Subject: New product: robotic sheet metal sorting cell

Hello,

We build sheet metal machinery and want to offer a robotic sorting cell to job shops that cut at night with few people. It should store sheet stock, feed a 6 kW fibre laser cutter, sort the cut parts onto pallets and clear away the skeleton. We expect to build 12 a year.

Sheets measure up to 3,050 x 1,525 mm and weigh up to 900 kg each. They arrive in packs of up to 3 t on a forklift whose forks are 45 mm thick. At least six packs must be on call. Parts run from about 100 mm square to 1.7 x 1.0 m, and up to 50 kg. At least two pallets must be open at once. The laser should stand idle for no more than 30 seconds between sheets.

The usual hall bay gives 23 x 12 m of floor and 6.5 m of height. The floor is a 200 mm concrete slab; nobody will dig pits or foundations. Without stock, the cell should stay under 40 t. Power is 400 V, 50 Hz, through three 63 A feeders, 90 kW in all.

The cell is sold in Europe. People must be kept out of moving machinery and laser light, with stop functions to PL d, and any access for maintenance must follow ISO 14122.

We can sell at about EUR 700,000, so parts and labour should stay under EUR 450,000. We saw, cut, fold and weld steel ourselves. Our largest mill takes 2.5 m, and there is no money for dies or moulds. We service what we sell, so the robot should be our own build around standard drives, not a complete robot from one supplier.

Please send us a proposal.

Regards,
Head of product, sheet metal machinery

---

**What the loads ask for**

The heavy cases are a 3 t pack in its carrier (3.2 t), a 900 kg sheet in the air and a 50 kg part at full reach. Thirty idle seconds and a 12 m wide bay decide the layout.

**Numbered decisions**

1. **Stack the stock.** The loader's runway is already 9.45 m long. Five more packs side by side under it, each 1.56 m wide, would add 7.8 m and leave the bay. So eight shelves stand in one tower, served by a lift.

2. **Put the tower beside the loader, with a cart between.** In line, the tower's 4.4 m would make the row 13.9 m long. A cart on surface rails carries a cassette 5.2 m from under the shelves to the loader. Its rails lie on anchored sleepers, so no pit is needed.

3. **Two tables that change places.** With one table the laser would wait for the loader, which goes from table to bin to stock and back: 13.2 m at 0.25 m/s is 53 s of travel alone. Two tables on levels 180 mm apart share one chain. A swap takes 3,800/290 = 13 s, plus 2 s each for opening and closing the shutter.

4. **An arm on a floor rail.** A fixed arm beside the table would need √(1,525² + 3,033²) = 3,395 mm to the far corners; this arm's outer cups reach 3,010. The rail's 12.6 m of travel also serves three pallets and keeps the arm out of the loader's way.

5. **Cassettes that free the forks.** The ribs stand 50 mm above the side beams, so 45 mm forks can withdraw from under a pack. Each 60 x 100 x 5 beam carries half the pack over 3.1 m: 14.7 kN x 3.1/8 = 5.7 kNm. At the middle latch hole that gives about 220 MPa. S235 would leave almost nothing, so the beams are S355.

6. **Lift and puller.** Four chains raise the lift table. Pack, cassette and roughly 1 t of table need 41 kN; the 7.5 kW gearmotor gives 51. A full cassette drags with 6.3 kN on its acetal strips. The puller gives 14 kN and the in-feed cart 8.

7. **Cart axles held on both sides of each wheel.** About 3.7 t on four wheels is 9.1 kN each. Between bearings 120 mm apart this bends the 40 mm axle with 270 Nm, or 50 MPa at the keyseat. A wheel overhung by 60 mm would double the moment.

8. **Loader.** Twenty-four 125 mm cups at -60 kPa hold 17.7 kN, twice the heaviest sheet. Sheet, frame and forks, about 1.9 t, need 19 kN; the hoist gives 34. Double scissors steady the frame, because chains only pull.
   - Cups can't hold a skeleton full of holes, so two combs close under it. Their 35 mm tines pass between slats at a pitch of 76.
   - Each runway has a middle column. Without it the longest span grows from 6.25 to 9.15 m and the sag at least triples.

9. **Gripper.** Small parts need small cups, switched singly: eight of 80 mm, on two heads that lower separately. Together they hold 2,400 N. A 50 kg part at 10 m/s² needs 50 x (9.8 + 10) = 990 N upward. Sideways the cups hold by friction: at a coefficient of 0.27 it needs 50 x (9.8 + 10/0.27) = 2,340 N.

10. **Arm joints.** Part and gripper weigh about 84 kg.

| Joint | Needs | Rated |
|---|---|---|
| J1 | 84 x 10 x 2.66 = 2.2 kNm, plus the arm's inertia | 3.1 kNm, peak 7.8 |
| J2 | 84 x (9.81 + 10) x 2.36 = 3.9 kNm, plus the links | 7.0 kNm, peak 17.5 |
| J3 | 84 x (9.81 + 10) x 1.41 = 2.3 kNm, plus forearm and wrist | 3.1 kNm, peak 7.7 |
| J4, J5 | 50 x 10 x 0.956 + 34 x 10 x 0.5 = 650 Nm | 746 Nm |
| J6 | 50 x 10 x 0.24 = 120 Nm, plus the gripper's inertia | 368 Nm |

   J4 and J5 set the 10 m/s² limit. A 50 kg part hung from one head adds 50 x 9.81 x 0.24 = 118 Nm, which only their peak rating of 1,860 Nm covers. The cycloidal reducers contain the main bearings. At J2's rated torque the lower arm sees about 20 MPa. With the arm along the rail, the same torque puts 7/0.7/2 = 5.0 kN on a carriage guide block.

11. **Rail drive.** Arm, carriage and part come to about 1.25 t. The rated 2.65 kN accelerates them at 2.1 m/s².

12. **Keep the beam in.** Posts and bows back every joint between the cabin's bays, and brush seals close the door and shutter. The beam needs the shutter closed. A fence, light curtain and scanners guard the rest.

**How it is made at 12 a year**

- **Frames:** sawn hollow section, welded and painted. Both the mass limit and the price favour it: 200 x 200 x 8 tube weighs 47 kg/m, a box of 20 mm plate 113. Guide seats are tapped after welding.
- **Long guide seats:** the bed, runways and robot rail exceed the 2.5 m mill. Their guides and racks are aligned to a straightedge and bedded on steel-filled epoxy. The cutting bridge, 2.47 m with its welded shoes and mast, just fits and is milled.
- **Plates and covers:** laser cut and folded. Sheet too thin to tap gets weld nuts.
- **Arm links:** six sand castings, iron for base and turret, A356 for the rest. A lower arm from billet would start at about 170 kg, mostly chips. Casting asks for draft, 3 mm of machining stock and walls that feed the thick rims; the lower arm's hub wall is about 20 mm for this.
- **Shafts and turned pieces:** keyed ground bar, and C45 or aluminium from the lathe.
- **Wrist covers:** laser-sintered PA12, since two per cell can't pay for a mould.
- **Pallets:** sawn, nailed pine.

**Bought parts**

Laser source and cutting head, servos, reducers, guides, racks, chains, cups, cabinets and air plant are bought. Lift and hoist share one gearmotor type; cart, puller and in-feed share another. This saves price and spares.

**Cables and hoses**

Drag chains serve seven linear axes; the lift and the in-feed cart have trailing leads. Floor ducts link cabinets and machines. The arm's leads rise through its hollow waist and run outside the lower arm to a junction box. From there the gripper's hose runs outside the forearm, so it can be changed without opening a joint. Air is reduced from 1.4 to 0.6 MPa for the cylinders.

**Order of assembly**

1. Anchor the laser bed; fit tables, bridge and head; close the cabin.
2. Join and level the two rail sections; fit the carriage, then the arm from its base outward.
3. Lay the transfer track and set the cart on it.
4. Put up the aisle fence. Raise the tower, slide in the cassettes, then fit lift, drive and decks.
5. Anchor the in-feed track.
6. Erect gantry columns, runways and arches; hang carriage, scissors, suction frame and forks.
7. Place pallets and bin; put up the rest of the fence and the ladder; set the cabinets; lay cables; prove the stop circuits.

For service, motor hubs slide onto their keys by hand, so no press force goes through a motor's bearings. Slag drawers slide out at the table ends.

**Check against the brief**

- **Six packs of 3 t:** met, eight shelves now and six once the tower is lowered for headroom.
- **Forklift:** to be tested. Only 5 mm stays between fork heel and pack, and thin sheet may sag that much between the ribs; if so, they must be taller. The model's forklift lifts only 2.5 t. Question to the buyer: does yours lift 3 t at a load centre of 763 mm?
- **Sheet size:** met with no margin. The cutting travel is 3,050 x 1,526 mm, so a full-size sheet must lie square.
- **900 kg sheets:** met by the sums; grip on oily sheet to be tested.
- **50 kg parts:** met by the sums at 10 m/s², with the part dry and held centrally. Friction on oily sheet has to be measured, and sideways moves slowed if it is under 0.27. Over the upper table, cup centres stop 23 mm short of the sheet's far edge, with J5 almost at its limit. That needs the heads drawn up; with a head lowered by its 150 mm stroke they stop about 125 mm short.
- **Part sizes:** the largest fits the 1,930 x 1,200 pallets. A 100 mm part tips where it rests on a single slat, so the nesting must lay it across two, and one at the far edge of the upper table can only be picked with the heads drawn up; both to be tested.
- **Two open pallets:** met, three.
- **30 s idle:** to be tested. The exchange itself takes 17 s plus ramps, but arm and loader take turns at the outer table. The target holds only where cutting lasts longer than sorting, clearing and loading together. Question to the buyer: may the laser wait longer on sheets that cut faster than that?
- **Space:** met, about 20.1 x 10.9 x 5.9 m.
- **Mass:** met by estimate, 32 t.
- **Slab:** no pits. Stock alone presses about 0.6 MPa under the tower's middle feet; slab and anchors to be tested.
- **Power:** the load list gives 59, 62 and 54 A, all under 63 A, but starting peaks have still to be measured; the second feeder has almost no reserve. The 90 kW total is to be tested: the three lists add up to 121 kVA, so it holds only if the loads don't all peak together. The cell PLC must meter the feeders and make lift, hoist and carts wait before one passes 63 A or the total 90 kW; how much this slows loading has to be worked out.
- **PL d and laser light:** to be tested. Each stop circuit has to be calculated to ISO 13849-1, and stray light measured at seams and brushes.
- **ISO 14122:** missed. The top handrail is about 980 mm above the deck, and 1,100 is required. The railings also leave gaps of up to 0.6 m, and the ladder's exit has no gate. Posts, top rail and ladder top must rise by 130 mm, added rails must leave no gap over 120 mm, and the exit needs a self-closing gate. The ladder's cage is 640 mm wide and about 600 deep; both must be at least 650, and its uprights, 0.4 m apart, must close up to 300 mm. The upper deck lies at 4.87 m, which leaves 1.63 m of headroom under a 6.5 m roof where 2.1 is required. The two top shelves must go: at a pitch of 340 mm that lowers the decks by 680 and gives 2.3 m.
- **Price:** not costed; quotes and hours must be added up against the EUR 450,000. Castings without dies, unmilled long frames and shared gearmotors serve it.

Other weak spots:

- The arm's joints have no hard stops; the controller and brakes end their travel. Stretched out, the arm reaches past the light curtain, so the robot controller needs safe space limits to PL d, worked out from rail and joints together, that stop it short of the fence, and so far inside the curtain that it rests before anyone who walks in can reach it. Whether the 750 mm between curtain and pallets is enough for that is to be tested.
- A rail runaway brings about 980 J, plus 330 J from the motor, to a 1,360 J absorber. That leaves 4% on an estimated mass, without the motor's rotor: the rail needs a larger absorber or a lower top speed.
- Cutting accuracy depends on hand-aligned guides; the head's path must be measured on the first bed.
- An open front fork would pass the light curtain at the bin, where it has to open to drop the skeleton. There its stroke must be held to 650 of 800 mm, which clears the sheet's edge by 47 and stays inside the curtain.

The model below still has the tall tower, the low railings, the open ladder exit, the tight cage, a front fork and an arm without safe limits, rail absorbers without reserve and feeders without a meter. Tower, railings, gate, cage, rail absorbers, fork and arm limits hold up its release; the metering can follow, but before the first cell runs at full load.

design.py (build123d, millimetres) builds the pieces and their assembly, and ends with product, the parts list, where each made piece names the folder of its shop programs. Part 1 of 7:

FILE: design.py
"""Robotic sheet metal sorting cell: sheet tower, gantry loader, fibre laser and a six-axis arm on a floor rail.

The origin is the foot of the gantry's front left column. X runs along the robot rail, Y along the gantry.
Stock along Z stands on z = 0; stock along X or Y is centred. Two coordinates on a face are (y, z), (x, z) or (x, y).
"""

import functools
import itertools
import math
from collections import defaultdict, namedtuple
from contextlib import contextmanager
from types import SimpleNamespace

from build123d import *


# ======================================================================================================================
# Main sizes
# ======================================================================================================================

SHEET = (3050, 1525, 3)
GANTRY_W, GANTRY_L, GANTRY_H = 4120, 9150, 3000
GANTRY_X = GANTRY_W / 2
TOWER_X, TOWER_HALF, TOWER_H = -3140, 1710, 4650
TOWER_FRONT, TOWER_MID, TOWER_BACK = 4720, 6420, 8780
TRANSFER_Y, LOADER_Y, LASER_Y, RAIL_Y = 7600, 7270, 4700, 2430
ROBOT_X = 3930
SHOULDER_X, SHOULDER_Z, LOWER_ARM, ELBOW_RISE, FOREARM, WRIST = 300, 600, 1150, 200, 1400, 210
HEADING, LEAN, DROOP = -38, 10, 8

STEEL, S355, SHEET_STEEL, C45 = "mild steel S235", "structural steel S355", "steel DC01", "steel C45"
IRON, CAST_ALU, ALU, PINE = "cast iron", "aluminium A356", "aluminium 6061-T6", "pine"
BLUE, WHITE, BLACK, YELLOW = "#14308a paint", "#f4f4f2 paint", "#141414 paint", "#cfcb0a paint"
OCHRE, SILVER, GREY, SLATE = "#bfa855 paint", "#c2c2c2 paint", "#929292 paint", "#3c3c3e paint"
LILAC, BRIGHT, ANODISED = "#a9aecb paint", "steel", "aluminium"

SIDES = (-1, 1)
UP, DOWN, LEFT, RIGHT, FRONT, BACK = (0, 0, 1), (0, 0, -1), (-1, 0, 0), (1, 0, 0), (0, -1, 0), (0, 1, 0)
PITCH = {4: 0.7, 5: 0.8, 6: 1, 8: 1.25, 10: 1.5, 12: 1.75, 16: 2, 20: 2.5}  # ISO metric coarse
CLEAR = {5: 5.5, 6: 6.6, 8: 9, 10: 11, 12: 13.5, 16: 17.5, 20: 22}  # ISO 273 medium
HEAD = {5: (8.5, 4), 6: (10, 5), 8: (13, 6), 10: (16, 8), 12: (18, 10), 16: (24, 14), 20: (30, 17)}  # ISO 4762
SET_SCREW = (4, 4)  # ISO 4026
WASHER = {5: (10, 1), 6: (12, 1.6), 8: (18, 2), 10: (18, 2), 16: (30, 3)}  # hardened, captive under the head
BEND_RADIUS = 1.5  # inside, in sheet thicknesses
CABLE_BEND, DOWEL = 120, 10
WIDE_HOLE = 7  # in bought strips and panels whose screws stand far apart: for M5 with a washer, or M6 (ISO 273 coarse)
TIGHT, SEAT_K5 = 0.02, 0.012  # interference of a large bearing ring or sleeve, and of a small ball bearing
MESH_GAP = 0.3  # between the pitch surfaces of bought gears

# ======================================================================================================================
# Sketches, features and stock
# ======================================================================================================================

PIECES = {}


def piece(**entry):
    """Enters a make_ function in the parts list under its own name."""
    def enter(function):
        make = functools.cache(function)
        make.title = function.__name__[5:].replace("_", " ").capitalize()
        make.entry = PIECES[make.title] = entry if "bought" in entry else {"folder": function.__name__[5:], **entry}
        return make
    return enter


def made(material, finish, **more):
    return piece(material=material, finish=finish, **more)


def bought(what, finish, kg, material="steel", **more):
    return piece(bought=what, finish=finish, grams=round(kg * 1000), material=material, **more)


def spot(axis, level, a=0, b=0):
    return Vector(*{"X": (level, a, b), "Y": (a, level, b), "Z": (a, b, level)}[axis])


def face_plane(axis, level):
    plane = {"X": Plane.YZ, "Y": Plane.XZ, "Z": Plane.XY}[axis]
    return Plane(spot(axis, level), x_dir=plane.x_dir, z_dir=plane.z_dir)


def frame(origin, x, z):
    return Location(Plane(origin, x_dir=x, z_dir=z))


def grid(across, along):
    return list(itertools.product(across, along))


def corners(a, b, at=(0, 0)):
    return grid((at[0] - a / 2, at[0] + a / 2), (at[1] - b / 2, at[1] + b / 2))


def row(count, pitch, middle=0):
    return [middle + (k - (count - 1) / 2) * pitch for k in range(count)]


def circle_of(d, angles, at=(0, 0)):
    """Points on a pitch circle: at the angles given, or so many of them evenly spaced."""
    if isinstance(angles, int):
        angles = [(k + 0.5) * 360 / angles for k in range(angles)]
    return [(at[0] + d / 2 * math.cos(math.radians(a)), at[1] + d / 2 * math.sin(math.radians(a))) for a in angles]


def rect(w, h, r=0, at=((0, 0),)):
    with BuildSketch() as sketch:
        with Locations(*at):
            RectangleRounded(w, h, r) if r else Rectangle(w, h)
    return sketch.sketch


def disc(d, at=((0, 0),)):
    with BuildSketch() as sketch:
        with Locations(*at):
            Circle(d / 2)
    return sketch.sketch


def slot(length, d):
    with BuildSketch() as sketch:
        SlotCenterToCenter(length, d)
    return sketch.sketch


def hexagon(across_flats):
    with BuildSketch() as sketch:
        RegularPolygon(across_flats / 2, 6, major_radius=False)
    return sketch.sketch


def outline(points, r=0):
    if sum(a[0] * b[1] - a[1] * b[0] for a, b in zip(points, [*points[1:], points[0]])) < 0:
        points = points[::-1]
    with BuildSketch() as sketch:
        Polygon(*points, align=None)
        if r:
            fillet(sketch.vertices(), r)
    return sketch.sketch


def symmetric(half, r=0):
    return outline([*half, *[(-a, b) for a, b in reversed(half)]], r)


def pierced(blank, *windows):
    with BuildSketch() as sketch:
        add(blank)
        for window in windows:
            add(window, mode=Mode.SUBTRACT)
    return sketch.sketch


def prism(axis, sketch, lo, hi, mode=Mode.ADD):
    extrude(face_plane(axis, min(lo, hi)) * sketch, amount=abs(hi - lo), dir=spot(axis, 1), mode=mode)


def drum(axis, d, lo, hi, *at, mode=Mode.ADD):
    prism(axis, disc(d, at or [(0, 0)]), lo, hi, mode)


def block(x, y, z, r=0, mode=Mode.ADD):
    prism("Z", rect(abs(x[1] - x[0]), abs(y[1] - y[0]), r, [(sum(x) / 2, sum(y) / 2)]), *z, mode)


def spun(axis, sketch, at=(0, 0), mode=Mode.ADD):
    """Revolves a sketch of (radius, height) about an axis."""
    origin, along = spot(axis, 0, *at), spot(axis, 1)
    out = spot(axis, 0, -0.8, -0.6)
    revolve((Plane(origin, x_dir=out, z_dir=out.cross(along)) * sketch).faces(), Axis(origin, along), mode=mode)


# A set of like holes. face: the way that the face looks ("+Z"); level: where it lies; screw: what goes into them; nut: what is welded behind.
# A faced pad or a spot face takes off what stands above its level. A dowelled hole is reamed and blind.
Holes = namedtuple("Holes", "kind d face level points depth screw nut", defaults=[None, None])
drilled, reamed, dowelled, tapped, blind, bored, faced, spotted = (
    functools.partial(Holes, kind) for kind in ("drilled", "reamed", "dowelled", "tapped", "blind", "bored", "faced", "spotted"))


def outward(face):
    return spot(face[1], int(face[0] + "1"))


def bolted(size, length, face, level, points, depth, washer=False):
    return drilled(CLEAR[size], face, level, points, depth, (washer_screw if washer else cap_screw)(size, length))


def nutted(face, level, points, depth):
    """Holes for M6 in sheet that is too thin to tap."""
    return drilled(CLEAR[6], face, level, points, depth, nut=make_weld_nut)


def anchored(size, level, points):
    return drilled(CLEAR[size], "+Z", level, points, level, floor_anchor(size, level))


def drill(holes):
    """Cuts holes into the part being built. Under a blind thread the tap drill runs on for three pitches."""
    for h in (h for h in holes if h.points):
        into = outward(h.face) if h.kind in ("faced", "spotted") else -outward(h.face)
        with Locations(*[Plane(spot(h.face[1], h.level, *p), z_dir=into) for p in h.points]):
            Cylinder(h.d / 2, h.depth, align=(Align.CENTER, Align.CENTER, Align.MIN), mode=Mode.SUBTRACT)
            if h.kind in ("blind", "dowelled"):
                pitch = PITCH[h.d] if h.kind == "blind" else 0
                core, deep = (h.d - pitch) / 2, h.depth + 3 * pitch
                Cylinder(core, deep, align=(Align.CENTER, Align.CENTER, Align.MIN), mode=Mode.SUBTRACT)
                with Locations((0, 0, deep)):
                    Cone(core, 0, 0.6 * core, align=(Align.CENTER, Align.CENTER, Align.MIN), mode=Mode.SUBTRACT)


def done(builder, *holes, **stock):
    """The finished part, with its holes and its stock noted on it for the shop."""
    drill(holes)
    part = builder.part
    part.holes, part.stock = holes, stock
    return part


def cut_length(axis, sketch, length, holes, section):
    start = 0 if axis == "Z" else -length / 2
    with BuildPart() as p:
        prism(axis, sketch, start, start + length)
        return done(p, *holes, kind="sawn", axis=axis, span=(start, start + length), section=section)


def box_section(w, h, wall):
    return pierced(rect(w, h, 1.5 * wall), rect(w - 2 * wall, h - 2 * wall, 0.5 * wall))


def tube(axis, size, length, *holes):
    w, h, wall = size
    return cut_length(axis, box_section(*size), length, holes, dict(type="box", w=w, h=h, wall=wall, r=1.5 * wall))


def bar(axis, size, length, *holes):
    return cut_length(axis, rect(*size), length, holes, dict(type="rect", w=size[0], h=size[1]))


def pipe(axis, size, length):
    d, wall = size
    return cut_length(axis, pierced(disc(d), disc(d - 2 * wall)), length, (), dict(type="tube", d=d, wall=wall))


def angle_iron(axis, size, length, *holes):
    w, h, wall = size
    section = outline([(0, 0), (w, 0), (w, wall), (wall, wall), (wall, h), (0, h)])
    return cut_length(axis, section, length, holes, dict(type="angle", w=w, h=h, wall=wall))


def plate(axis, sketch, t, *holes):
    start = 0 if axis == "Z" else -t / 2
    with BuildPart() as p:
        prism(axis, sketch, start, start + t)
        return done(p, *holes, kind="plate", axis=axis, span=(start, start + t), sketch=sketch)


def rounded_path(points, radius, shift=0):
    """Draws a polyline with round corners, shifted to its left, into the line being built; gives its two ends."""
    points = [Vector(*p) for p in points]
    ways = [(b - a).normalized() for a, b in zip(points, points[1:])]
    lefts = [Vector(-w.Y, w.X) * shift for w in ways]
    start = here = points[0] + lefts[0]
    for k, corner in enumerate(points[1:-1]):
        back = radius * math.tan(math.radians(ways[k].get_angle(ways[k + 1])) / 2)
        enter, leave = corner - ways[k] * back + lefts[k], corner + ways[k + 1] * back + lefts[k + 1]
        Line(here, enter)
        TangentArc(enter, leave, tangent=ways[k])
        here = leave
    Line(here, points[-1] + lefts[-1])
    return start, points[-1] + lefts[-1]


def folded(axis, points, t, length, *holes, windows=()):
    """Sheet with parallel bends: points are the corners of its middle surface, windows are (x, y, z) spans."""
    start = 0 if axis == "Z" else -length / 2
    with BuildSketch() as section:
        with BuildLine():
            one = rounded_path(points, (BEND_RADIUS + 0.5) * t, t / 2)
            other = rounded_path(points, (BEND_RADIUS + 0.5) * t, -t / 2)
            for ends in zip(one, other):
                Line(*ends)
        make_face()
    with BuildPart() as p:
        prism(axis, section.sketch, start, start + length)
        for window in windows:
            block(*window, mode=Mode.SUBTRACT)
        return done(p, *holes, kind="folded", axis=axis, span=(start, start + length), points=points, t=t, windows=windows)


def bent_pipe(size, first, angle, radius, last):
    """Pipe that leaves the origin along +X and turns left once."""
    d, wall = size
    with BuildLine() as path:
        lead = Line((0, 0), (first, 0))
        arc = JernArc(lead @ 1, lead % 1, radius, angle)
        Line(arc @ 1, arc @ 1 + (arc % 1) * last)
    with BuildPart() as p:
        sweep((Plane.YZ * pierced(disc(d), disc(d - 2 * wall))).faces(), path.line)
        return done(p, kind="bent", size=size, legs=(first, last), angle=angle, radius=radius)


def turned(steps, bore, *holes, keyway=None, edge=0.5):
    """A turned piece along Z: steps are (diameter, top), widest first. All outer corners and both mouths are chamfered."""
    profile = [(steps[0][0] / 2 - edge, 0), (steps[0][0] / 2, edge)]
    for (d, top), (inner, _) in zip(steps, [*steps[1:], (bore + 2 * edge, 0)]):
        profile += [(d / 2, top - edge), (d / 2 - edge, top), (inner / 2, top)]
    with BuildPart() as p:
        spun("Z", outline([*profile, (bore / 2, steps[-1][1] - edge), (bore / 2, edge), (bore / 2 + edge, 0)]))
        if keyway:
            block((0, keyway[1]), (-keyway[0] / 2, keyway[0] / 2), (0, steps[-1][1]), mode=Mode.SUBTRACT)
        return done(p, *holes, kind="turned", profile=profile, bore=bore, edge=edge, keyway=keyway)


# ======================================================================================================================
# Fasteners: screws are of class 12.9, set with medium threadlocker; on plastics they are tightened to 1 Nm only
# ======================================================================================================================

def make_cap_screw(size, length):
    head, key = HEAD[size]
    with BuildPart() as p:
        drum("Z", head, 0, size)
        drum("Z", size, -length, 0)
        prism("Z", hexagon(key), size / 2, size, Mode.SUBTRACT)
        return done(p)


def make_washer_screw(size, length):
    d, t = WASHER[size]
    with BuildPart() as p:
        drum("Z", d, 0, t)
        add(Pos(0, 0, t) * make_cap_screw(size, length))
        return done(p)


def make_set_screw(size, length):
    with BuildPart() as p:
        drum("Z", size, -length, 0)
        prism("Z", hexagon(size / 2), -size / 2, 0, Mode.SUBTRACT)
        return done(p)


@bought("round-base weld nut M6, base 25", BRIGHT, 0.007)
def make_weld_nut():
    with BuildPart() as p:
        drum("Z", 25, 0, 1.5)
        drum("Z", 9, 0, 7)
        return done(p, tapped(6, "-Z", 0, [(0, 0)], 7))


@bought("earthing weld stud M8 with nut and ring terminal", "zinc steel", 0.03)
def make_earth_stud():
    with BuildPart() as p:
        drum("Z", 8, 0, 20)
        drum("Z", 16, 0, 8)
        prism("Z", hexagon(13), 8, 15)
        return done(p, socket=[(-45, 0, 14), (-8, 0, 7)])


def make_floor_anchor(size, grip):
    with BuildPart() as p:
        drum("Z", 2 * size, 0, size / 5)
        prism("Z", hexagon(1.5 * size), size / 5, size)
        drum("Z", size, -grip, 0)
        return done(p)


def standard(title, function, *sizes, **entry):
    make = functools.cache(functools.partial(function, *sizes))
    make.title, make.entry = title, PIECES.setdefault(title, entry)
    return make


@functools.cache
def cap_screw(size, length):
    return standard(f"Screw M{size}x{length}", make_cap_screw, size, length, bought=f"ISO4762 M{size}x{length}")


@functools.cache
def set_screw(size, length):
    return standard(f"Set screw M{size}x{length}", make_set_screw, size, length, bought=f"ISO4026 M{size}x{length}")


@functools.cache
def washer_screw(size, length):
    return standard(f"Washer screw M{size}x{length}", make_washer_screw, size, length, bought=f"socket screw with captive washer, M{size}, {length} long",
                    finish="blackened steel", material="steel", threads=stud(size, length - WASHER[size][1]))


@functools.cache
def floor_anchor(size, grip):
    return standard(f"Floor anchor {size}x{grip}", make_floor_anchor, size, grip, bought=f"concrete anchor {size} mm for a {grip} mm plate",
                    finish="zinc steel", material="steel")


def stud(size, length):
    """The thread of a bought part that screws in downward from z = 0, or upward if the length is negative."""
    return [{"male": True, "d": size, "pitch": PITCH[size], "from": [0, 0, 0], "to": [0, 0, -length]}]


# ======================================================================================================================
# Fitting: each call places copies, gives them to a body, and adds a step to the order of assembly
# ======================================================================================================================

PLACES, BODIES, SOLIDS = defaultdict(list), defaultdict(list, floor=[]), {}
ORDER, JOINS, JOINTS, STOPS, LOOPS, COUPLES, DRIVES, TOOLS, CABLES, MOUNTED = ([] for _ in range(10))
NOW = SimpleNamespace(body="floor", origin=Location(), steps=ORDER, waiting=None, groups=0)
HERE, ABOUT = Location(), Rot(0, 0, 180)


def point(*at):
    return [round(v, 3) for v in (NOW.origin * Pos(*at)).position]


def way(direction, place=HERE):
    place = NOW.origin * place
    return [round(v, 6) for v in (place * Pos(*direction)).position - place.position]


@contextmanager
def on(body=None, place=HERE):
    """What is fitted inside belongs to this body, and is measured from this place."""
    before = NOW.body, NOW.origin
    NOW.body, NOW.origin = body or NOW.body, NOW.origin * place
    yield
    NOW.body, NOW.origin = before


def add_copy(make, place, body=None):
    PLACES[make.title].append(NOW.origin * place)
    name = f"{make.title}-{len(PLACES[make.title])}"
    BODIES[body or NOW.body].append(name)
    SOLIDS[name] = make, NOW.origin * place
    return name


def placed(make, place):
    return Part(make().wrapped.Moved(place.wrapped))


def body_of(name):
    return next(body for body in BODIES if name in BODIES[body])


def step(names, direction, travel):
    return {"put": list(names), "from": direction, "travel": round(travel)}


def screw_down(*names, face=None, singly=False, beyond=10):
    """Puts a screw into every clearance hole of these copies, or into those on one face."""
    for name in names:
        make, place = SOLIDS[name]
        place, body = NOW.origin.inverse() * place, body_of(name)
        for h in (h for h in make().holes if h.screw and face in (None, h.face)):
            seats = [place * Location(Plane(spot(h.face[1], h.level, *p), z_dir=outward(h.face))) for p in h.points]
            screws = [add_copy(h.screw, seat, body) for seat in seats]
            for batch in zip(screws) if singly else [screws]:
                NOW.steps.append(step(batch, way(outward(h.face), place), h.screw().bounding_box(optimal=False).size.Z + beyond))
            if "anchor" in h.screw.title:
                MOUNTED.extend([name, *screws])


def fasten(names):
    if NOW.waiting is None:
        screw_down(*names)
    else:
        NOW.waiting.extend(names)
    return names


def put(names, come, travel):
    NOW.steps.append(step(names, way(come), travel))
    return fasten(names)


def fit(make, *places, come=UP, travel=300, nuts=True):
    if nuts and any(h.nut for h in make().holes):
        return fasten([fit_with_nuts(make, place, come, travel) for place in places or [HERE]])
    return put([add_copy(make, place) for place in places or [HERE]], come, travel)


def fit_with_nuts(make, place, come, travel):
    with group("sheet with nuts", come, travel), on(place=place):
        name = add_copy(make, HERE)
        NOW.steps.append(step([name], way(UP), 10))
        for h in (h for h in make().holes if h.nut):
            behind = -outward(h.face)
            nuts = [add_copy(h.nut, Location(Plane(spot(h.face[1], h.level, *p) + behind * h.depth, z_dir=behind))) for p in h.points]
            NOW.steps.append(step(nuts, way(behind), 15))
            join("weld", nuts, [name])
    return name


def fit_earth_stud(foot, x, y, z, turn=0):
    join("weld", fit(make_earth_stud, Pos(x, y, z) * Rot(0, 0, turn), travel=30), [foot])


def fit_unit(place, *parts, come=UP, travel=300):
    """A bought unit whose parts, (make, body), go in together."""
    return put([add_copy(make, place, body) for make, body in parts], come, travel)


def at(xs, ys, zs=0, turn=HERE):
    """Places on a grid; each coordinate is a number or several."""
    return [Pos(*p) * turn for p in itertools.product(*[v if isinstance(v, (list, tuple)) else [v] for v in (xs, ys, zs)])]


def mirrored_pair(axis, out, along, z):
    """Two places for a strip with through holes, at -out and +out on the axis; the first is turned over."""
    return Pos(spot(axis, -out, along, z)) * (Rot(180, 0, 0) if axis == "Y" else Rot(0, 180, 0)), Pos(spot(axis, out, along, z))


def both(v):
    return -v, v


def join(kind, ones, others):
    JOINS.extend([a, b, kind] for a, b in itertools.product(ones, others))


@contextmanager
def group(title, come=UP, travel=300):
    """A sub-assembly that is built aside."""
    outer, direction = NOW.steps, way(come)
    NOW.steps, NOW.groups = [], NOW.groups + 1
    title = f"{title} {NOW.groups}"
    yield
    outer += [{"group": title, "steps": NOW.steps}, step(["@" + title], direction, travel)]
    NOW.steps = outer


@contextmanager
def unscrewed():
    """What is fitted inside gets its screws later; gives the list of these copies."""
    outer, NOW.waiting = NOW.waiting, []
    yield NOW.waiting
    NOW.waiting = outer


def weld_where_abutting(pairs):
    shapes = {name: placed(*SOLIDS[name]) for name in set(itertools.chain(*pairs))}
    spans = {name: list(zip(box.min, box.max)) for name in shapes for box in [shapes[name].bounding_box(optimal=False)]}
    for a, b in pairs:
        shared = sorted(min(one[1], other[1]) - max(one[0], other[0]) for one, other in zip(spans[a], spans[b]))
        if shared[0] > -0.1 and shared[1] > 1 and shapes[a].distance(shapes[b]) < 0.1:
            JOINS.append([a, b, "weld"])


@contextmanager
def weldment(title, come=UP, travel=300):
    """A sub-assembly that is MIG welded wherever its pieces abut, then painted, put in place and screwed down."""
    with unscrewed() as names, group(title, come, travel):
        yield names
    weld_where_abutting(list(itertools.combinations(names, 2)))
    fasten(names)


def joint(name, kind, moves, where, axis, travel=None, **more):
    """A joint on the present body."""
    JOINTS.append({"name": name, "type": kind, "on": NOW.body, "moves": moves, "at": point(*where), "axis": way(axis),
                   **({"range": list(travel)} if travel else {}), **more})


def couple(follows, leader, ratio, between, **more):
    COUPLES.append({"follows": follows, "drive": leader, "ratio": ratio, "between": list(between), **more})


def chained(follows, leader, ratio):
    COUPLES.append({"follows": follows, "drive": leader, "ratio": ratio, "cable": True})


def drive(name, motor, rated, peak, speed, brake=True):
    DRIVES.append({"joint": name, "by": list(motor), "rated": rated, "peak": peak, "speed": speed, "brake": brake})


def degrees_per_mm(d):
    return 360 / (math.pi * d)


def via(*points, body=None):
    """Points of a cable's way on one body."""
    return [[body or NOW.body, point(*p)] for p in points]


def plug(name):
    """The last points of a lead, into the socket of this copy."""
    make, place = SOLIDS[name]
    with on(place=NOW.origin.inverse() * place):
        return via(*make().stock["socket"], body=body_of(name))


def cable(d, *runs, finish="black rubber", bend=CABLE_BEND):
    """A cable, hose or chain. A corner between two long stretches is rounded; at any other it follows the longer one."""
    points, through = [p for run in runs for p in run], []
    spans = [Vector(b[1]) - Vector(a[1]) for a, b in zip(points, points[1:])]
    for (body, p), a, b in zip(points, [spans[0], *spans], [*spans, spans[-1]]):
        marks = [(Vector(p), a * a.length + b * b.length)]
        if a is not b and min(a.length, b.length) > 3 * bend:
            marks = [(Vector(p) - a.normalized() * bend, a), (Vector(p) + b.normalized() * bend, b)]
        through += [[body, [round(v, 1) for v in mark], [round(v, 3) for v in heading.normalized()]] for mark, heading in marks]
    CABLES.append({"d": d, "finish": finish, "through": through})


def copies(make):
    """All copies of a piece, in their places. A bought unit gets the list of its tapped holes."""
    for h in (h for h in make().holes if h.kind == "tapped" and "bought" in make.entry):
        for mouth in (spot(h.face[1], h.level, *p) for p in h.points):
            make.entry.setdefault("threads", []).append(
                {"male": False, "d": h.d, "pitch": PITCH[h.d], "from": list(mouth), "to": list(mouth - outward(h.face) * h.depth)})
    return [placed(make, place) for place in PLACES[make.title]]


# ======================================================================================================================
# Guides, racks and gearmotors that the linear axes share
# ======================================================================================================================

GuideSize = namedtuple("GuideSize", "rail_w rail_h screw sunk block_w block_l height pattern thread kg_per_m block_kg pitch")
SIZE_25 = GuideSize(23, 22, (6, 25), 9, 70, 84, 36, (45, 57), 8, 3.2, 0.6, 60)  # ISO 12090-1 size 25, flange block
SIZE_35 = GuideSize(34, 29, (8, 30), 12, 100, 112, 48, (62, 82), 10, 6.3, 1.6, 80)  # ISO 12090-1 size 35, flange block
# Seats are tapped after welding and masked from the paint. On frames that are too long to mill, guides and racks are
# aligned to a straightedge and bedded on steel-filled epoxy
BUFFER, RACK_SCREW_PITCH = (40, 40, 32), 125
LONG_RAIL = 1750  # longer rails run in wide pairs, which do not tilt them: they are screwed at twice the size's pitch


def screw_row(length, middle=0, pitch=RACK_SCREW_PITCH):
    return row(int(length - 24) // pitch + 1, pitch, middle)


class Guide:
    """A profile rail along X, as long as its blocks need for their travel, with a buffer at each end.
    Where shock absorbers end the travel, it runs on by their stroke."""

    def __init__(self, size, blocks, travel, overrun=0):
        self.size, self.blocks, self.travel, self.overrun = size, blocks, travel, overrun
        lo, hi = blocks[0] + travel[0] - overrun - size.block_l / 2, blocks[-1] + travel[1] + overrun + size.block_l / 2
        self.length, self.middle = hi - lo, (lo + hi) / 2
        self.buffers = [lo - BUFFER[0] / 2, hi + BUFFER[0] / 2]
        self.pitch = size.pitch * (2 if self.length > LONG_RAIL else 1)
        self.seats = screw_row(self.length, self.middle, self.pitch) + self.buffers
        self.rail_entry = bought(f"profile guide rail {size.rail_w} x {self.length:.0f}", BRIGHT, size.kg_per_m * self.length / 1000)

    def rail(self):
        size, spots = self.size, grid(screw_row(self.length, 0, self.pitch), [0])
        seat = size.rail_h - size.sunk
        with BuildPart() as p:
            prism("X", rail_section(size), *both(self.length / 2))
            return done(p, drilled(HEAD[size.screw[0]][0] + 1, "+Z", size.rail_h, spots, size.sunk),
                        bolted(*size.screw, "+Z", seat, spots, seat))

    def block_holes(self, *across):
        """(along, across) of the blocks' screws."""
        return [p for centre in grid(self.blocks, across) for p in corners(*self.size.pattern, centre)]

    def lay(self, make_rail, place, slide, body, end=1):
        """Screws the rail down, runs the blocks on from one end, and closes both ends."""
        with on(place=place):
            fit(make_rail, Pos(self.middle, 0, 0), travel=60)
            with on(body):
                make_block = make_guide_block_35 if self.size is SIZE_35 else make_guide_block_25
                blocks = [fit(make_block, Pos(x, 0, 0), come=(end, 0, 0), travel=abs(self.buffers[end > 0] - x) + 40)[0] for x in self.blocks[::end]][::end]
            buffers = fit(make_end_buffer, *at(self.buffers, 0), travel=60)
        if not self.overrun and not any(stop["joint"] == slide for stop in STOPS):
            STOPS.extend({"joint": slide, "at": self.travel[k], "between": [blocks[k], buffers[k]]} for k in (0, -1))


def swapped(points):
    return [(b, a) for a, b in points]


def rail_section(size, play=0):
    w, h = size.rail_w / 2 + play, size.rail_h
    return symmetric([(w, 0), (w, 0.3 * h), (w - 3, 0.4 * h), (w - 3, 0.6 * h), (w, 0.7 * h), (w, h + play)])


def guide_block(size):
    with BuildPart() as p:
        block(both(size.block_l / 2), both(size.rail_w), (6, size.height - 2))
        block(both(size.pattern[0] / 2 + 9), both(size.block_w / 2), (size.height - 16, size.height))
        prism("X", rail_section(size, 0.04), *both(size.block_l), Mode.SUBTRACT)
        return done(p, tapped(size.thread, "+Z", size.height, corners(*size.pattern), 16))


@bought("sealed linear guide block, size 25", BRIGHT, SIZE_25.block_kg)
def make_guide_block_25():
    return guide_block(SIZE_25)


@bought("sealed linear guide block, size 35", BRIGHT, SIZE_35.block_kg)
def make_guide_block_35():
    return guide_block(SIZE_35)


@bought("end stop block with buffer pad", BLACK, 0.3)
def make_end_buffer():
    with BuildPart() as p:
        prism("Z", rect(*BUFFER[:2]), 0, BUFFER[2])
        return done(p, drilled(14, "+Z", BUFFER[2], [(0, 0)], 14), bolted(8, 30, "+Z", 18, [(0, 0)], 18))


# A shock absorber stands with its foot on z = 0 and its button at x = 0, looking along +X. Its rod is drawn fixed
Absorber = namedtuple("Absorber", "d stroke length height holes screw")
LIGHT_ABSORBER = Absorber(33, 25, 138, 60, (60, 56), (8, 30))
HEAVY_ABSORBER = Absorber(45, 50, 195, 45, (60, 72), (10, 35))
ABSORBER_BUTTON, ABSORBER_FOOT, ABSORBER_FOOT_BACK = 10, 12, 70


def absorber_screws(size):
    return corners(*size.holes, (-size.stroke - ABSORBER_FOOT_BACK, 0))


def absorber_seats(size, buttons, across):
    """(along, across) of the screws of two absorbers; buttons are (place, the way that it looks)."""
    return [(x + sense * a, across + b) for x, sense in buttons for a, b in absorber_screws(size)]


def shock_absorber(size):
    axis, middle, foot = (0, size.height), -size.stroke - ABSORBER_FOOT_BACK, [side + 24 for side in size.holes]
    with BuildPart() as p:
        prism("Z", rect(*foot, 4, [(middle, 0)]), 0, ABSORBER_FOOT)
        block(row(2, foot[0], middle), both(size.d / 2 - 2), (0, size.height))
        drum("X", size.d, -size.length, -size.stroke - ABSORBER_BUTTON, axis)
        drum("X", size.d / 3, middle, 0, axis)
        drum("X", size.d - 9, -ABSORBER_BUTTON, 0, axis)
        return done(p, bolted(*size.screw, "+Z", ABSORBER_FOOT, absorber_screws(size), ABSORBER_FOOT))


@bought("hydraulic safety shock absorber, size 33, stroke 25, 310 J, on a foot", "blackened steel", 1.8)
def make_bridge_shock_absorber():
    return shock_absorber(LIGHT_ABSORBER)


@bought("hydraulic safety shock absorber, size 45, stroke 50, 1360 J, on a foot", "blackened steel", 2.5)
def make_rail_shock_absorber():
    return shock_absorber(HEAVY_ABSORBER)


def weld_stop_blocks(face, sense, edges, z):
    """Lays stop blocks along the inner edges of guide seats, from the face that a shock absorber meets."""
    return fit(make_stop_block, *[frame((face, y - math.copysign(STOP_BLOCK[0] / 2, y), z), BACK, (sense, 0, 0)) for y in edges])


def guide_seats(guide, face, level, depth, spots):
    """The tapped holes under a guide; spots turns its row of places into points on the face."""
    return (tapped(guide.size.screw[0], face, level, spots(guide.seats[:-2]), depth),
            tapped(8, face, level, spots(guide.buffers), depth))


KEYS = {12: (4, 1.5), 19: (6, 2.5), 22: (6, 2.5), 35: (10, 3), 40: (12, 3), 70: (20, 4.5)}  # DIN 6885: width, rise
RACK_W, RACK_H, RACK_HELIX, RACK_SHOULDER, SHOULDER_L = 28, 27, 19.53, 20, 11 * RACK_SCREW_PITCH
PINION_W, PINION_Z = RACK_W - 2, 15  # an upright pinion's width, and its middle over the rack's seat
HUB_PLAY = 0.02  # H7/h6: a keyed hub slides onto a motor's shaft by hand, so that no force goes through the motor's bearings


def helical(module, teeth):
    """The pitch diameter of a pinion for a standard helical rack."""
    return round(module * teeth / math.cos(math.radians(RACK_HELIX)), 2)


def shrink(d):
    """Interference of a keyed hub on a cross shaft, which is warmed to 150 C and slid on without force."""
    return round(d / 800, 2)


def keyed(d, play=0):
    """The section of a shaft with its key toward +x, or of the bore for it."""
    width, rise = KEYS[d]
    with BuildSketch() as sketch:
        Circle((d + play) / 2)
        Rectangle(d / 2 + rise + (0.2 if play else 0), width + (0.04 if play else 0), align=(Align.MIN, Align.CENTER))
    return sketch.sketch


def locked(shaft, outside, z):
    """The tapped hole through a hub, from this radius in, for a set screw that bears on the key."""
    return tapped(SET_SCREW[0], "+X", outside, [(0, z)], outside - shaft / 2 - KEYS[shaft][1])


def lock_hub(name):
    """Runs the set screw of this copy down onto the key."""
    make, place = SOLIDS[name]
    h, = make().holes
    with on(body_of(name), NOW.origin.inverse() * place):
        fit(set_screw(*SET_SCREW), frame(spot("X", h.level - h.depth + SET_SCREW[1], *h.points[0]), UP, RIGHT), come=RIGHT, travel=h.depth + 10)


def rack(length):
    """Its teeth are on one side, and it is screwed down from above."""
    spots = grid(screw_row(length), [0])
    with BuildPart() as p:
        block(both(length / 2), both(RACK_W / 2), (0, RACK_H))
        return done(p, drilled(14, "+Z", RACK_H, spots, 9), bolted(8, 30, "+Z", RACK_H - 9, spots, RACK_H - 9))


def upturned_rack(length):
    """Its teeth are on top; it stands on its seat and is screwed sideways, under the teeth, to a shoulder at +Y."""
    spots = grid(screw_row(length), [RACK_SHOULDER / 2])
    with BuildPart() as p:
        block(both(length / 2), both(RACK_W / 2), (0, RACK_H))
        return done(p, drilled(14, "-Y", -RACK_W / 2, spots, 9), bolted(8, 35, "-Y", 9 - RACK_W / 2, spots, RACK_W - 9))


@made(STEEL, BLUE)
def make_rack_shoulder():
    return bar("Y", (RACK_SHOULDER, RACK_SHOULDER), SHOULDER_L, tapped(8, "+X", RACK_SHOULDER / 2, grid(screw_row(SHOULDER_L), [0]), RACK_SHOULDER))


def pinion(d, shaft, width=PINION_W, *holes, slides=False):
    with BuildPart() as p:
        drum("Z", d - 2 * MESH_GAP, *both(width / 2))
        chamfer(p.edges().filter_by(GeomType.CIRCLE), 1)
        prism("Z", keyed(shaft, HUB_PLAY if slides else -shrink(shaft)), *both(width), Mode.SUBTRACT)
        return done(p, *holes)


# In-line gearmotors stand on their flange at z = 0, shaft down. They shift in their wide holes to set the backlash.
# The wheel's hub slides onto the key, and a screw in the shaft's centre hole (DIN 332 DS) draws it against the shoulder
MESH_SHIFT, SHAFT_INSIDE, SHAFT_SHOULDER, SHAFT_SHORT = 1.5, 60, 10, 1  # the shaft ends short of the hub's end plate
Inline = namedtuple("Inline", "flange holes screw pilot gear_l motor motor_l shaft reach shoulder hub end_plate end_screw end_thread")
SMALL_DRIVE = Inline(120, 100, (8, 25), 80, 100, 80, 160, 22, 46, 30, 40, 5, (8, 20), 19)
LARGE_DRIVE = Inline(180, 156, (10, 35), 110, 140, 130, 240, 40, 90, 50, 70, 12, (16, 50), 36)


def octagon(size):
    return symmetric([(0.14 * size, -size / 2), (size / 2, -0.14 * size), (size / 2, 0.14 * size), (0.14 * size, size / 2)])


def servo_body(axis, size, start, length, centre=(0, 0), side=-1):
    """A servo's stator with end shields, brake and encoder cap, and two sockets; gives the way of a lead into the first."""
    end, (a, b) = start + length, centre
    prism(axis, Pos(a, b) * octagon(size - 4), start, end - 0.15 * length)
    for lo, hi in ((start, start + 0.08 * length), (end - 0.4 * length, end - 0.15 * length)):
        prism(axis, Pos(a, b) * octagon(size), lo, hi)
    drum(axis, 0.7 * size, end - 0.15 * length, end, centre)
    for level in (0.36, 0.18):
        prism(axis, rect(24, 24, 4, [(a + side * size / 2, b)]), end - level * length, end - level * length + 22)
    return [spot(axis, end - 0.36 * length + 11, a + side * (size / 2 + out), b) for out in (60, 12)]


def inline_case(size):
    with BuildPart() as p:
        prism("Z", rect(size.flange, size.flange, 10), 0, 12)
        drum("Z", size.pilot - 0.4, -6, 0)
        drum("Z", size.motor + 8, 12, size.gear_l)
        socket = servo_body("Z", size.motor, size.gear_l, size.motor_l)
        drum("Z", size.shaft + 0.1, -6, SHAFT_INSIDE + 0.1, mode=Mode.SUBTRACT)
        return done(p, drilled(size.screw[0] + 2 * MESH_SHIFT, "+Z", 12, corners(size.holes, size.holes), 12, washer_screw(*size.screw)), socket=socket)


def motor_shaft(d, reach, inside):
    with BuildPart() as p:
        drum("Z", d, -reach, inside)
        prism("Z", keyed(d), -reach, -10)
        return done(p)


def output_shaft(size):
    with BuildPart() as p:
        drum("Z", size.shaft, -size.reach, SHAFT_INSIDE)
        chamfer(p.edges().group_by(Axis.Z)[0], 1)
        drum("Z", size.shoulder, -SHAFT_SHOULDER, 3 - SHAFT_SHOULDER)
        prism("Z", keyed(size.shaft), 2 - size.reach, -SHAFT_SHOULDER)
        return done(p, tapped(size.end_screw[0], "-Z", -size.reach, [(0, 0)], size.end_thread))


def drive_wheel(size, wheel, drop):
    """The wheel with its hub and end plate, for a gearmotor whose flange lies so far above the wheel's middle."""
    floor = drop - size.reach - SHAFT_SHORT
    seat = floor - size.end_plate
    with BuildPart() as p:
        add(wheel)
        drum("Z", size.hub, seat, drop - SHAFT_SHOULDER)
        prism("Z", keyed(size.shaft, HUB_PLAY), floor, drop, Mode.SUBTRACT)
        drum("Z", size.shoulder, seat - size.end_plate, seat, mode=Mode.SUBTRACT)
        return done(p, bolted(*size.end_screw, "-Z", seat, [(0, 0)], size.end_plate, washer=size is LARGE_DRIVE))


def inline_seat(size, level, centre, depth):
    return drilled(size.pilot + 2 * MESH_SHIFT, "+Z", level, [centre], depth), tapped(size.screw[0], "+Z", level, corners(size.holes, size.holes, centre), depth)


def fit_inline_drive(name, size, parts, where, wheel_z):
    """An upright gearmotor on the present body. It gets its wheel on the bench, and both go down through the seat."""
    make_case, make_shaft, make_wheel = parts
    with group(name):
        motor = [add_copy(make_case, Pos(*where)), add_copy(make_shaft, Pos(*where), name)]
        NOW.steps.append(step(motor, way(UP), 100))
        with on(name), unscrewed():
            wheel, = fit(make_wheel, Pos(*where[:2], wheel_z), come=DOWN, travel=size.reach + 20)
        screw_down(wheel)
    screw_down(motor[0])
    joint(name, "hinge", name, where, UP)
    return motor, wheel


def fit_rack_drive(slide, name, size, parts, where, seat_z, d, sense, rack_copy):
    """An upright gearmotor whose pinion runs beside a rack."""
    motor, wheel = fit_inline_drive(name, size, parts, where, seat_z + PINION_Z)
    couple(name, slide, sense * degrees_per_mm(d), [wheel, rack_copy], unit=True)
    return motor


# Hollow-shaft gearmotors have their sleeve along X through the origin and their foot below it.
Hollow = namedtuple("Hollow", "shaft height width offset motor motor_l screw holes")
LIGHT_GEAR = Hollow(40, 85, 130, 115, 120, 260, (10, 35), (170, 130))
HEAVY_GEAR = Hollow(70, 150, 240, 210, 200, 400, (16, 40), (300, 230))
GEAR_FOOT = 16
Pillow = namedtuple("Pillow", "shaft height length width holes foot screw")
PILLOW_40 = Pillow(40, 49, 184, 48, 137, 18, (12, 30))  # UCP208
PILLOW_70 = Pillow(70, 80, 266, 72, 210, 27, (20, 70))  # UCP214
KEY_L = {40: 50, 70: 110}


def hollow_case(size):
    half, r = size.width / 2, size.height - GEAR_FOOT
    with BuildPart() as p:
        prism("Z", rect(size.holes[0] + 36, size.holes[1] + 36, 10), -size.height, -r)
        prism("X", rect(2 * r + size.offset, 2 * r, r / 2, [(size.offset / 2, 0)]), -half, half)
        socket = servo_body("X", size.motor, half, size.motor_l, (size.offset + 25, 0), 1)
        drum("X", size.shaft + 24.1, -half, half, mode=Mode.SUBTRACT)
        return done(p, bolted(*size.screw, "+Z", -r, corners(*size.holes), GEAR_FOOT, washer=size is HEAVY_GEAR), socket=socket)


def hollow_sleeve(size):
    with BuildPart() as p:
        drum("X", size.shaft + 24, *both(size.width / 2 + 4))
        prism("X", keyed(size.shaft, -TIGHT), *both(size.width), Mode.SUBTRACT)
        return done(p)


def pillow_housing(size):
    with BuildPart() as p:
        prism("Z", rect(size.width, size.length, 12), -size.height, size.foot - size.height)
        drum("X", 2 * size.height - 2, *both(size.width / 2 - 6))
        drum("X", size.shaft + 16.1, *both(size.width), mode=Mode.SUBTRACT)
        return done(p, bolted(*size.screw, "+Z", size.foot - size.height, grid([0], both(size.holes / 2)), size.foot))


def pillow_ring(size):
    with BuildPart() as p:
        prism("X", pierced(disc(size.shaft + 16), disc(size.shaft - TIGHT)), *both(size.width / 2))
        return done(p)


@bought("pillow block bearing UCP208", SLATE, 1.5)
def make_pillow_block_40():
    return pillow_housing(PILLOW_40)


@bought("pillow block bearing UCP208", BRIGHT, 0.5)
def make_pillow_ring_40():
    return pillow_ring(PILLOW_40)


@bought("pillow block bearing UCP214", SLATE, 4.8)
def make_pillow_block_70():
    return pillow_housing(PILLOW_70)


@bought("pillow block bearing UCP214", BRIGHT, 1.6)
def make_pillow_ring_70():
    return pillow_ring(PILLOW_70)


def half_shaft(gear, length, wheel_x):
    """Ground bar along +X with a keyseat toward +Y at each hub. Two halves meet in the gearmotor's sleeve"""
    d, keys = gear.shaft, (gear.width / 4, wheel_x)
    width, rise = KEYS[d]
    floor = d / 2 - round(rise * 5 / 3, 1)
    with BuildPart() as p:
        drum("X", d, 0, length)
        for x in keys:
            prism("Y", Pos(x, 0) * slot(KEY_L[d] - width, width), floor, d, Mode.SUBTRACT)
        return done(p, kind="sawn", axis="X", span=(0, length), section=dict(type="round", d=d),
                    keyseats=dict(at=keys, length=KEY_L[d], width=width, floor=floor))


def parallel_key(d):
    width, rise = KEYS[d]
    with BuildPart() as p:
        prism("Y", slot(KEY_L[d] - width, width), d / 2 - round(rise * 5 / 3, 1), d / 2 + rise)
        return done(p)


@bought("parallel key DIN 6885 A 12 x 8 x 50", BRIGHT, 0.04)
def make_key_12():
    return parallel_key(40)


@bought("parallel key DIN 6885 A 20 x 12 x 110", BRIGHT, 0.2)
def make_key_20():
    return parallel_key(70)


def fit_cross_shaft(name, make_shaft, gearmotor, make_wheel, *bearings_x, come=UP, travel=300):
    """A shaft along X at the present place: gearmotor in the middle, and a keyed wheel with its bearings toward each end."""
    stock = make_shaft().stock
    keys, reach = stock["keyseats"]["at"], stock["span"][1]
    heavy = stock["section"]["d"] == HEAVY_GEAR.shaft
    make_key, *bearing = (make_key_20, make_pillow_block_70, make_pillow_ring_70) if heavy else (make_key_12, make_pillow_block_40, make_pillow_ring_40)
    wheels = []
    with unscrewed() as bolted_down, group(name, come, travel):
        motor = fit_unit(HERE, *zip(gearmotor, (None, name)[-len(gearmotor):]))
        for turn in (Rot(0, 180, 0), HERE):
            outboard = tuple((turn * Pos(*RIGHT)).position)
            with on(name, turn), group("half shaft", come=RIGHT):
                shaft = fit(make_shaft)
                fit(make_key, Pos(keys[0], 0, 0), come=BACK, travel=30)
            join("press", motor[-1:], shaft)  # sleeves and bearing rings slide on, and their own set screws lock them
            for x in sorted((keys[1], *bearings_x)):
                if x in bearings_x:
                    hub = fit_unit(Pos(outboard[0] * x, 0, 0), *zip(bearing, (None, name)), come=outboard, travel=reach - x + 80)[1:]
                else:
                    with on(name, turn):
                        fit(make_key, Pos(x, 0, 0), come=BACK, travel=30)
                        hub = fit(make_wheel, frame((x - make_wheel().bounding_box().center().Z, 0, 0), BACK, RIGHT), come=RIGHT, travel=reach - x + 80)
                    wheels += hub
                join("press", hub, shaft)
    screw_down(*bolted_down, singly=True)
    joint(name, "hinge", name, (0, 0, 0), RIGHT)
    return motor, wheels


# A cross drive: trucks on two guides, and a shaft with a pinion on each of two racks. Heights are from the guides' seat.
SEAT, SEAT_GUIDE, SEAT_RACK = (160, 20), 25, -58  # the strip, and where guide and rack lie on it, outward from its middle
SEAT_SHOULDER = SEAT_RACK + (RACK_W + RACK_SHOULDER) / 2
TRUCK_W, TRUCK_T, TRAVEL_PINION, SHELF_REACH = 104, 20, 180, 130
TRUCK_TOP = SIZE_35.height + TRUCK_T
CROSS_SHAFT_Z = TRUCK_TOP + PILLOW_40.height
TRAVEL_RACK_SET = "spur rack and pinion set, module 3, 60 teeth"
CHAIN, DARK_CHAIN, DRAG_CHAIN, HOSE, EARTH = "steel", "blackened steel", "#b4b4b4 plastic", "#2848c8 plastic", "#8fae28 plastic"
SMALL_SPROCKET, IDLER_REACH, IDLER_SCREWS = 100, 75, corners(60, 110)  # for chains 12B-1 (ISO 606: 22.7 wide, 16.1 deep)
# Each end of a hoist's shaft turns in a chain head: two plates with two lanes between them, for chains 20B-1 (ISO 606: 43 wide, 95 kN).
HOIST_SPROCKET, HOIST_HUB, CHAIN_SPACING, CHAIN_ROLLER, CHAIN_DEPTH = 200, 120, 70, 19, 26
CHAIN_HEAD_W, CHAIN_PLATE_T, POCKET_T, DEFLECTOR_D, KEEPER_D, ANCHOR_BAR, ANCHOR_EYE = 130, 15, 3, 140, 30, 40, 55
DEFLECTOR_R, POCKET_FLOOR = (DEFLECTOR_D + CHAIN_ROLLER) / 2, -490
KEEPERS = circle_of(HOIST_SPROCKET + CHAIN_DEPTH + KEEPER_D + 6, (310, 130))  # 3 off the chains' backs, so that they cannot climb a tooth
# (y, z) from the shaft: the wheels that the front and the rear chain drop from, the wheels that their tails go over, and the front lane's pocket
Reeving = namedtuple("Reeving", "drops tails pocket")


def pillow_seat(size, face, level, depth, centre=(0, 0)):
    return tapped(size.screw[0], face, level, [(centre[0], centre[1] + y) for y in both(size.holes / 2)], depth)


def seat_strip(guide, lo, hi, switches=()):
    """The strip along Y under a cross drive's guide and rack, from lo to hi."""
    def spots(x):
        return lambda ys: [(x, y - (lo + hi) / 2) for y in ys if lo < y < hi]

    top = SEAT[1] / 2
    return bar("Y", SEAT, hi - lo, *guide_seats(guide, "+Z", top, SEAT[1], spots(SEAT_GUIDE)), tapped(12, "+Z", top, spots(SEAT_GUIDE)(switches), SEAT[1]))


def fit_upturned_racks(make_rack, seat_x, y, z):
    return [fit(make_rack, Pos(side * (seat_x + SEAT_RACK), y, z) * Rot(0, 0, -90 * side), travel=100)[0] for side in SIDES]


def truck(guide, lo, hi, shaft_y):
    return plate("Z", rect(TRUCK_W, hi - lo, 10, [(0, (lo + hi) / 2)]), TRUCK_T, bolted(10, 35, "+Z", TRUCK_T, swapped(guide.block_holes(0)), TRUCK_T),
                 pillow_seat(PILLOW_40, "+Z", TRUCK_T, TRUCK_T, (0, shaft_y)))


@made(STEEL, SLATE)
def make_gearmotor_shelf():
    return folded("X", [(5, 130), (5, -5), (SHELF_REACH + 95, -5)], 10, 220, tapped(10, "+Z", 0, corners(*LIGHT_GEAR.holes, (0, SHELF_REACH)), 10))


@bought(TRAVEL_RACK_SET, BRIGHT, 4.9)
def make_travel_pinion():
    return pinion(TRAVEL_PINION, LIGHT_GEAR.shaft)


def sprocket_outline(d, teeth):
    roller = 0.6 * d * math.sin(math.pi / teeth)
    return pierced(disc(d + roller / 2), disc(roller, circle_of(d, teeth)))


@bought("twin sprocket for two chains 20B, 20 teeth, keyed bore 70", BRIGHT, 13)
def make_hoist_sprocket():
    with BuildPart() as p:
        drum("Z", 120, *both(HOIST_HUB / 2))
        for z in both(CHAIN_SPACING / 2):
            prism("Z", sprocket_outline(HOIST_SPROCKET, 20), z - 9, z + 9)
        prism("Z", keyed(HEAVY_GEAR.shaft, -shrink(HEAVY_GEAR.shaft)), *both(HOIST_HUB), Mode.SUBTRACT)
        return done(p)

def small_sprocket():
    with BuildPart() as p:
        drum("Z", 70, *both(20))
        prism("Z", sprocket_outline(SMALL_SPROCKET, 16), *both(5.5))
        prism("Z", keyed(LIGHT_GEAR.shaft, -shrink(LIGHT_GEAR.shaft)), *both(20), Mode.SUBTRACT)
        return done(p)


@bought("sprocket 12B, 16 teeth, keyed bore 40", BRIGHT, 1.1)
def make_puller_sprocket():
    return small_sprocket()


@bought("idler sprocket 12B, 16 teeth, on ball bearings and an eccentric tensioning post", BRIGHT, 2)
def make_chain_idler():
    with BuildPart() as p:
        prism("Z", rect(80, 130, 8), 0, 12)
        drum("Z", 40, 0, IDLER_REACH + 10)
        prism("Z", sprocket_outline(SMALL_SPROCKET, 16), IDLER_REACH - 5.5, IDLER_REACH + 5.5)
        return done(p, bolted(8, 20, "+Z", 12, IDLER_SCREWS, 12))


@bought("deflection wheel 140 for chain 20B, on sealed ball bearings and a spacer sleeve", SLATE, 3.4)
def make_chain_deflector():
    with BuildPart() as p:
        drum("X", 40, *both(CHAIN_HEAD_W / 2))
        drum("X", 100, *row(2, 44, CHAIN_SPACING / 2))
        drum("X", DEFLECTOR_D, *row(2, 18, CHAIN_SPACING / 2))
        return done(p, drilled(CLEAR[16], "+X", CHAIN_HEAD_W / 2, [(0, 0)], CHAIN_HEAD_W))


@made(STEEL, "blackened steel")
def make_chain_keeper():
    return pipe("X", (KEEPER_D, 6.5), CHAIN_HEAD_W)


@bought("chain anchor bolt M20 for chain 20B, with lock nut, connecting pin and split pin", "zinc steel", 0.35, threads=stud(20, 32))
def make_chain_bolt():
    with BuildPart() as p:
        drum("Z", 20, -32, 32)
        prism("Z", hexagon(30), 0, 10)
        prism("X", rect(CHAIN_DEPTH, 40, 10, [(0, ANCHOR_EYE - 7)]), *both(14.5))
        drum("X", 10, *both(22), (0, ANCHOR_EYE))
        return done(p)


@made(S355, BLACK)
def make_chain_anchor():
    """A chain's bolt is screwed into it as far as levels the load."""
    return bar("X", (ANCHOR_BAR, ANCHOR_BAR), 120, tapped(20, "+Z", ANCHOR_BAR / 2, grid(both(CHAIN_SPACING / 2), [0]), ANCHOR_BAR))


def chain_drop(reeving):
    return reeving.drops[1][0] + DEFLECTOR_R


def fit_chain_bolts(reeving, x, z):
    fit(make_chain_bolt, *[Pos(end + side * CHAIN_SPACING / 2, side * chain_drop(reeving), z) for end, side in grid(both(x), SIDES)], travel=50)


def chain_plate(reeving, shape, outer):
    """Screws go through the outer plate, the wheels' sleeves and the keepers into the inner plate, which is slotted for the shaft."""
    axles, t = [*reeving.drops, *filter(None, reeving.tails), *KEEPERS], CHAIN_PLATE_T
    if outer:
        return plate("X", shape, t, *[bolted(16, CHAIN_HEAD_W + 2 * t, face, side * t / 2, axles, t) for face, side in (("+X", 1), ("-X", -1))])
    return plate("X", pierced(shape, rect(80, 400, 30, [(0, 160)])), t, tapped(16, "+X", t / 2, axles, t))


def chain_pocket(reeving):
    return folded("X", reeving.pocket, POCKET_T, (CHAIN_HEAD_W - POCKET_T) / 2)


@made(SHEET_STEEL, GREY)
def make_chain_divider():
    return plate("X", symmetric([(335, POCKET_FLOOR - 5), (415, -205)]), POCKET_T)


def fit_chain_head(x, make_inner, make_outer, make_pocket):
    """The welded pieces of a chain head, round a shaft through the present place."""
    out = math.copysign((CHAIN_HEAD_W + CHAIN_PLATE_T) / 2, x)
    fit(make_inner, Pos(x - out, 0, 0))
    fit(make_pocket, *[Pos(x, 0, 0) * turn * Pos(-(CHAIN_HEAD_W + POCKET_T) / 4, 0, 0) for turn in (HERE, ABOUT)], come=DOWN)
    fit(make_chain_divider, Pos(x, 0, 0), come=DOWN)
    fit(make_outer, Pos(x + out, 0, 0))


def fit_chain_wheels(reeving, x, upper):
    """The wheels and keepers under the shaft go in before it, those over it afterwards."""
    fit(make_chain_keeper, *at(both(x), *KEEPERS[upper]))
    for turn, *wheels in zip((ABOUT, HERE), reeving.drops, reeving.tails):
        for wheel in (w for w in wheels if w and (w[1] > 0) == upper):
            fit(make_chain_deflector, *at(both(x), *wheel, turn))


def close_chain_heads(reeving, x, make_outer):
    fit_chain_wheels(reeving, x, upper=True)
    for k, face in enumerate(("-X", "+X")):
        screw_down(f"{make_outer.title}-{k + 1}", face=face)


def tangent(wheel, hand):
    """The angle on the drive sprocket at which a strand to a wheel touches it: hand 0 on the same side of both, 1 or -1 crossing between them."""
    gap = HOIST_SPROCKET / 2 + (DEFLECTOR_R if hand else -DEFLECTOR_R)
    return math.degrees(math.atan2(wheel[1], wheel[0]) + (hand or 1) * math.acos(gap / math.hypot(*wheel))) % 360


def arc_of(r, start, sweep, centre=(0, 0)):
    steps = math.ceil(abs(sweep) / 45)
    return circle_of(2 * r, [start + sweep * k / steps for k in range(steps + 1)], centre)


def hang_chains(shaft, reeving, x, body, anchor_z):
    """Four chains from a body, each in its own plane and wrapped over 125 degrees or more. The rear ones run onto the top of the sprocket;
    the front ones run under it and leave upward over a tail wheel behind it. So no tail meets a loaded strand, and each falls into its pocket."""
    for side, drop, tail in zip(SIDES, reeving.drops, reeving.tails):
        enter, leave = tangent(drop, side < 0), tangent(tail, -1) if tail else 180
        wrap = arc_of(HOIST_SPROCKET / 2, leave, -((leave - enter) % 360))
        loaded = wrap + (arc_of(DEFLECTOR_R, enter, -enter, drop) if side > 0 else arc_of(DEFLECTOR_R, enter - 180, 360 - enter, drop))
        slack = wrap[:1] + (arc_of(DEFLECTOR_R, leave + 180, -((leave + 180) % 360), tail) if tail else [])
        floor = min(z for _, z in reeving.pocket) + CHAIN_DEPTH
        slack += shifted([(0, 70), (-20, 20), (-70, 0), (-190, 0)], (slack[-1][0], floor))
        for lane in row(2, 2 * x, side * CHAIN_SPACING / 2):
            cable(24, via((lane, *loaded[0]), body=shaft), via(*[(lane, *p) for p in loaded[1:]]),
                  via((lane, loaded[-1][0], anchor_z + ANCHOR_EYE), body=body), finish=DARK_CHAIN)
            cable(24, via(*[(lane, *p) for p in slack]), finish=DARK_CHAIN)


def drag_loop(axis, lane, far, z, r, sense=1):
    """The half turn of a drag chain that runs along X or Y: from its lower run at height z to its upper one."""
    return [tuple(spot(axis, far + sense * a, lane, z + r + b)) for a, b in arc_of(r, -90, 180)]


GEARED_1500 = "brake motor 400 V 1.5 kW, 1400 rpm, with absolute encoder, on a hollow gearbox 80:1"


@bought(GEARED_1500, SLATE, 38)
def make_cart_gearmotor():
    return hollow_case(LIGHT_GEAR)


@bought(GEARED_1500, BRIGHT, 2)
def make_cart_gearmotor_sleeve():
    return hollow_sleeve(LIGHT_GEAR)


CART_GEARMOTOR = make_cart_gearmotor, make_cart_gearmotor_sleeve


@bought("steel sheet 3050 x 1525 x 3", "#cfe0d2 paint", 110, prop=True)
def make_raw_sheet():
    with BuildPart() as p:
        prism("Z", rect(*SHEET[:2]), 0, SHEET[2])
        return done(p)


SWITCH_L, SWITCH_GAP, SWITCH_OUT, SWITCHES = 46, 3, 42, {}  # home, station and limit switches


@bought("two-channel inductive proximity switch M12, 24 V, range 8, with plug", "#e07818 plastic", 0.04, threads=stud(12, 12))
def make_proximity_switch():
    with BuildPart() as p:
        drum("Z", 12, -12, SWITCH_L)
        prism("Z", hexagon(17), 0, 4)
        return done(p, socket=[(0, 50, 20), (0, 6, 20)])


@made(STEEL, SLATE)
def make_switch_bracket():
    """It is welded to a face at x = 0."""
    return plate("Z", rect(SWITCH_OUT + 16, 40, at=[(SWITCH_OUT / 2 + 8, 0)]), 12, tapped(12, "+Z", 12, [(SWITCH_OUT, 0)], 12))


def weld_switch_bracket(target, out, look=UP):
    """A bracket that stands out from a frame, for a switch that looks at this point; gives the switch's place."""
    seat = frame(Vector(target) - Vector(look) * (SWITCH_L + SWITCH_GAP), out, look)
    fit(make_switch_bracket, seat * Pos(-SWITCH_OUT, 0, -12), come=out, travel=20)
    return seat


def fit_switch(name, seat):
    SWITCHES[name], = fit(make_proximity_switch, seat, come=Plane(seat).z_dir, travel=20)


# ======================================================================================================================
# Laser cutter: shuttle tables, and the bed, bridge and head
# ======================================================================================================================

TABLE_L, TABLE_W, TABLE_TUBE, TABLE_Z, TABLE_STEP, SHUTTLE = 3200, 1760, (60, 80, 5), 620, 180, 3800
SLATS, SLAT_PITCH, SLAT_T, SLAT_FOOT, SLAT_TOP = 40, 76, 3, -10, 80
TABLE_INSIDE = TABLE_W - 2 * TABLE_TUBE[0]
ROLLER_D, ROLLER_FLANGE, ROLLER_STUD, LEG_REACH, FLANGE_PLAY = 62, 76, 20, 65, 2.5  # play on each side; bars and rails are welded to a gauge
ROLLERS = row(3, (TABLE_L - ROLLER_FLANGE) / 2)
TRACK_L, TRACK_BEAM, TRACK_Y, TRACK_BAR, TRACK_LEG = 3600, (200, 100, 6), 970, 30, (100, 100, 5)
TRACK_TOP = TABLE_Z - ROLLER_D / 2 - TRACK_BAR
TRACK_BARS = [side * (TABLE_W / 2 + out + 6 + FLANGE_PLAY + TRACK_BAR / 2) for side in SIDES for out in (0, LEG_REACH)]
TRACK_X = row(2, TRACK_L, GANTRY_X + SHUTTLE / 2)
TRACK_LEGS, TRACK_TIE_Z, MACHINE_FOOT = row(3, 1370, -180), 200, 12
# Two rows of slag drawers, each hooked to the next, slide out under the table stops: in the cabin toward the door, outside toward the aisle.
DRAWER, DRAWER_T, DRAWER_GAP, DRAWER_PITCH, DRAWER_RUNNER, DRAWER_RUNNER_L = (790, 150), 2, 8, 636, (40, 40, 4), 3400
DRAWER_Y, DRAWER_Z = DRAWER[0] / 2 + DRAWER_RUNNER[2] + 3, TRACK_TIE_Z + TRACK_LEG[1] / 2
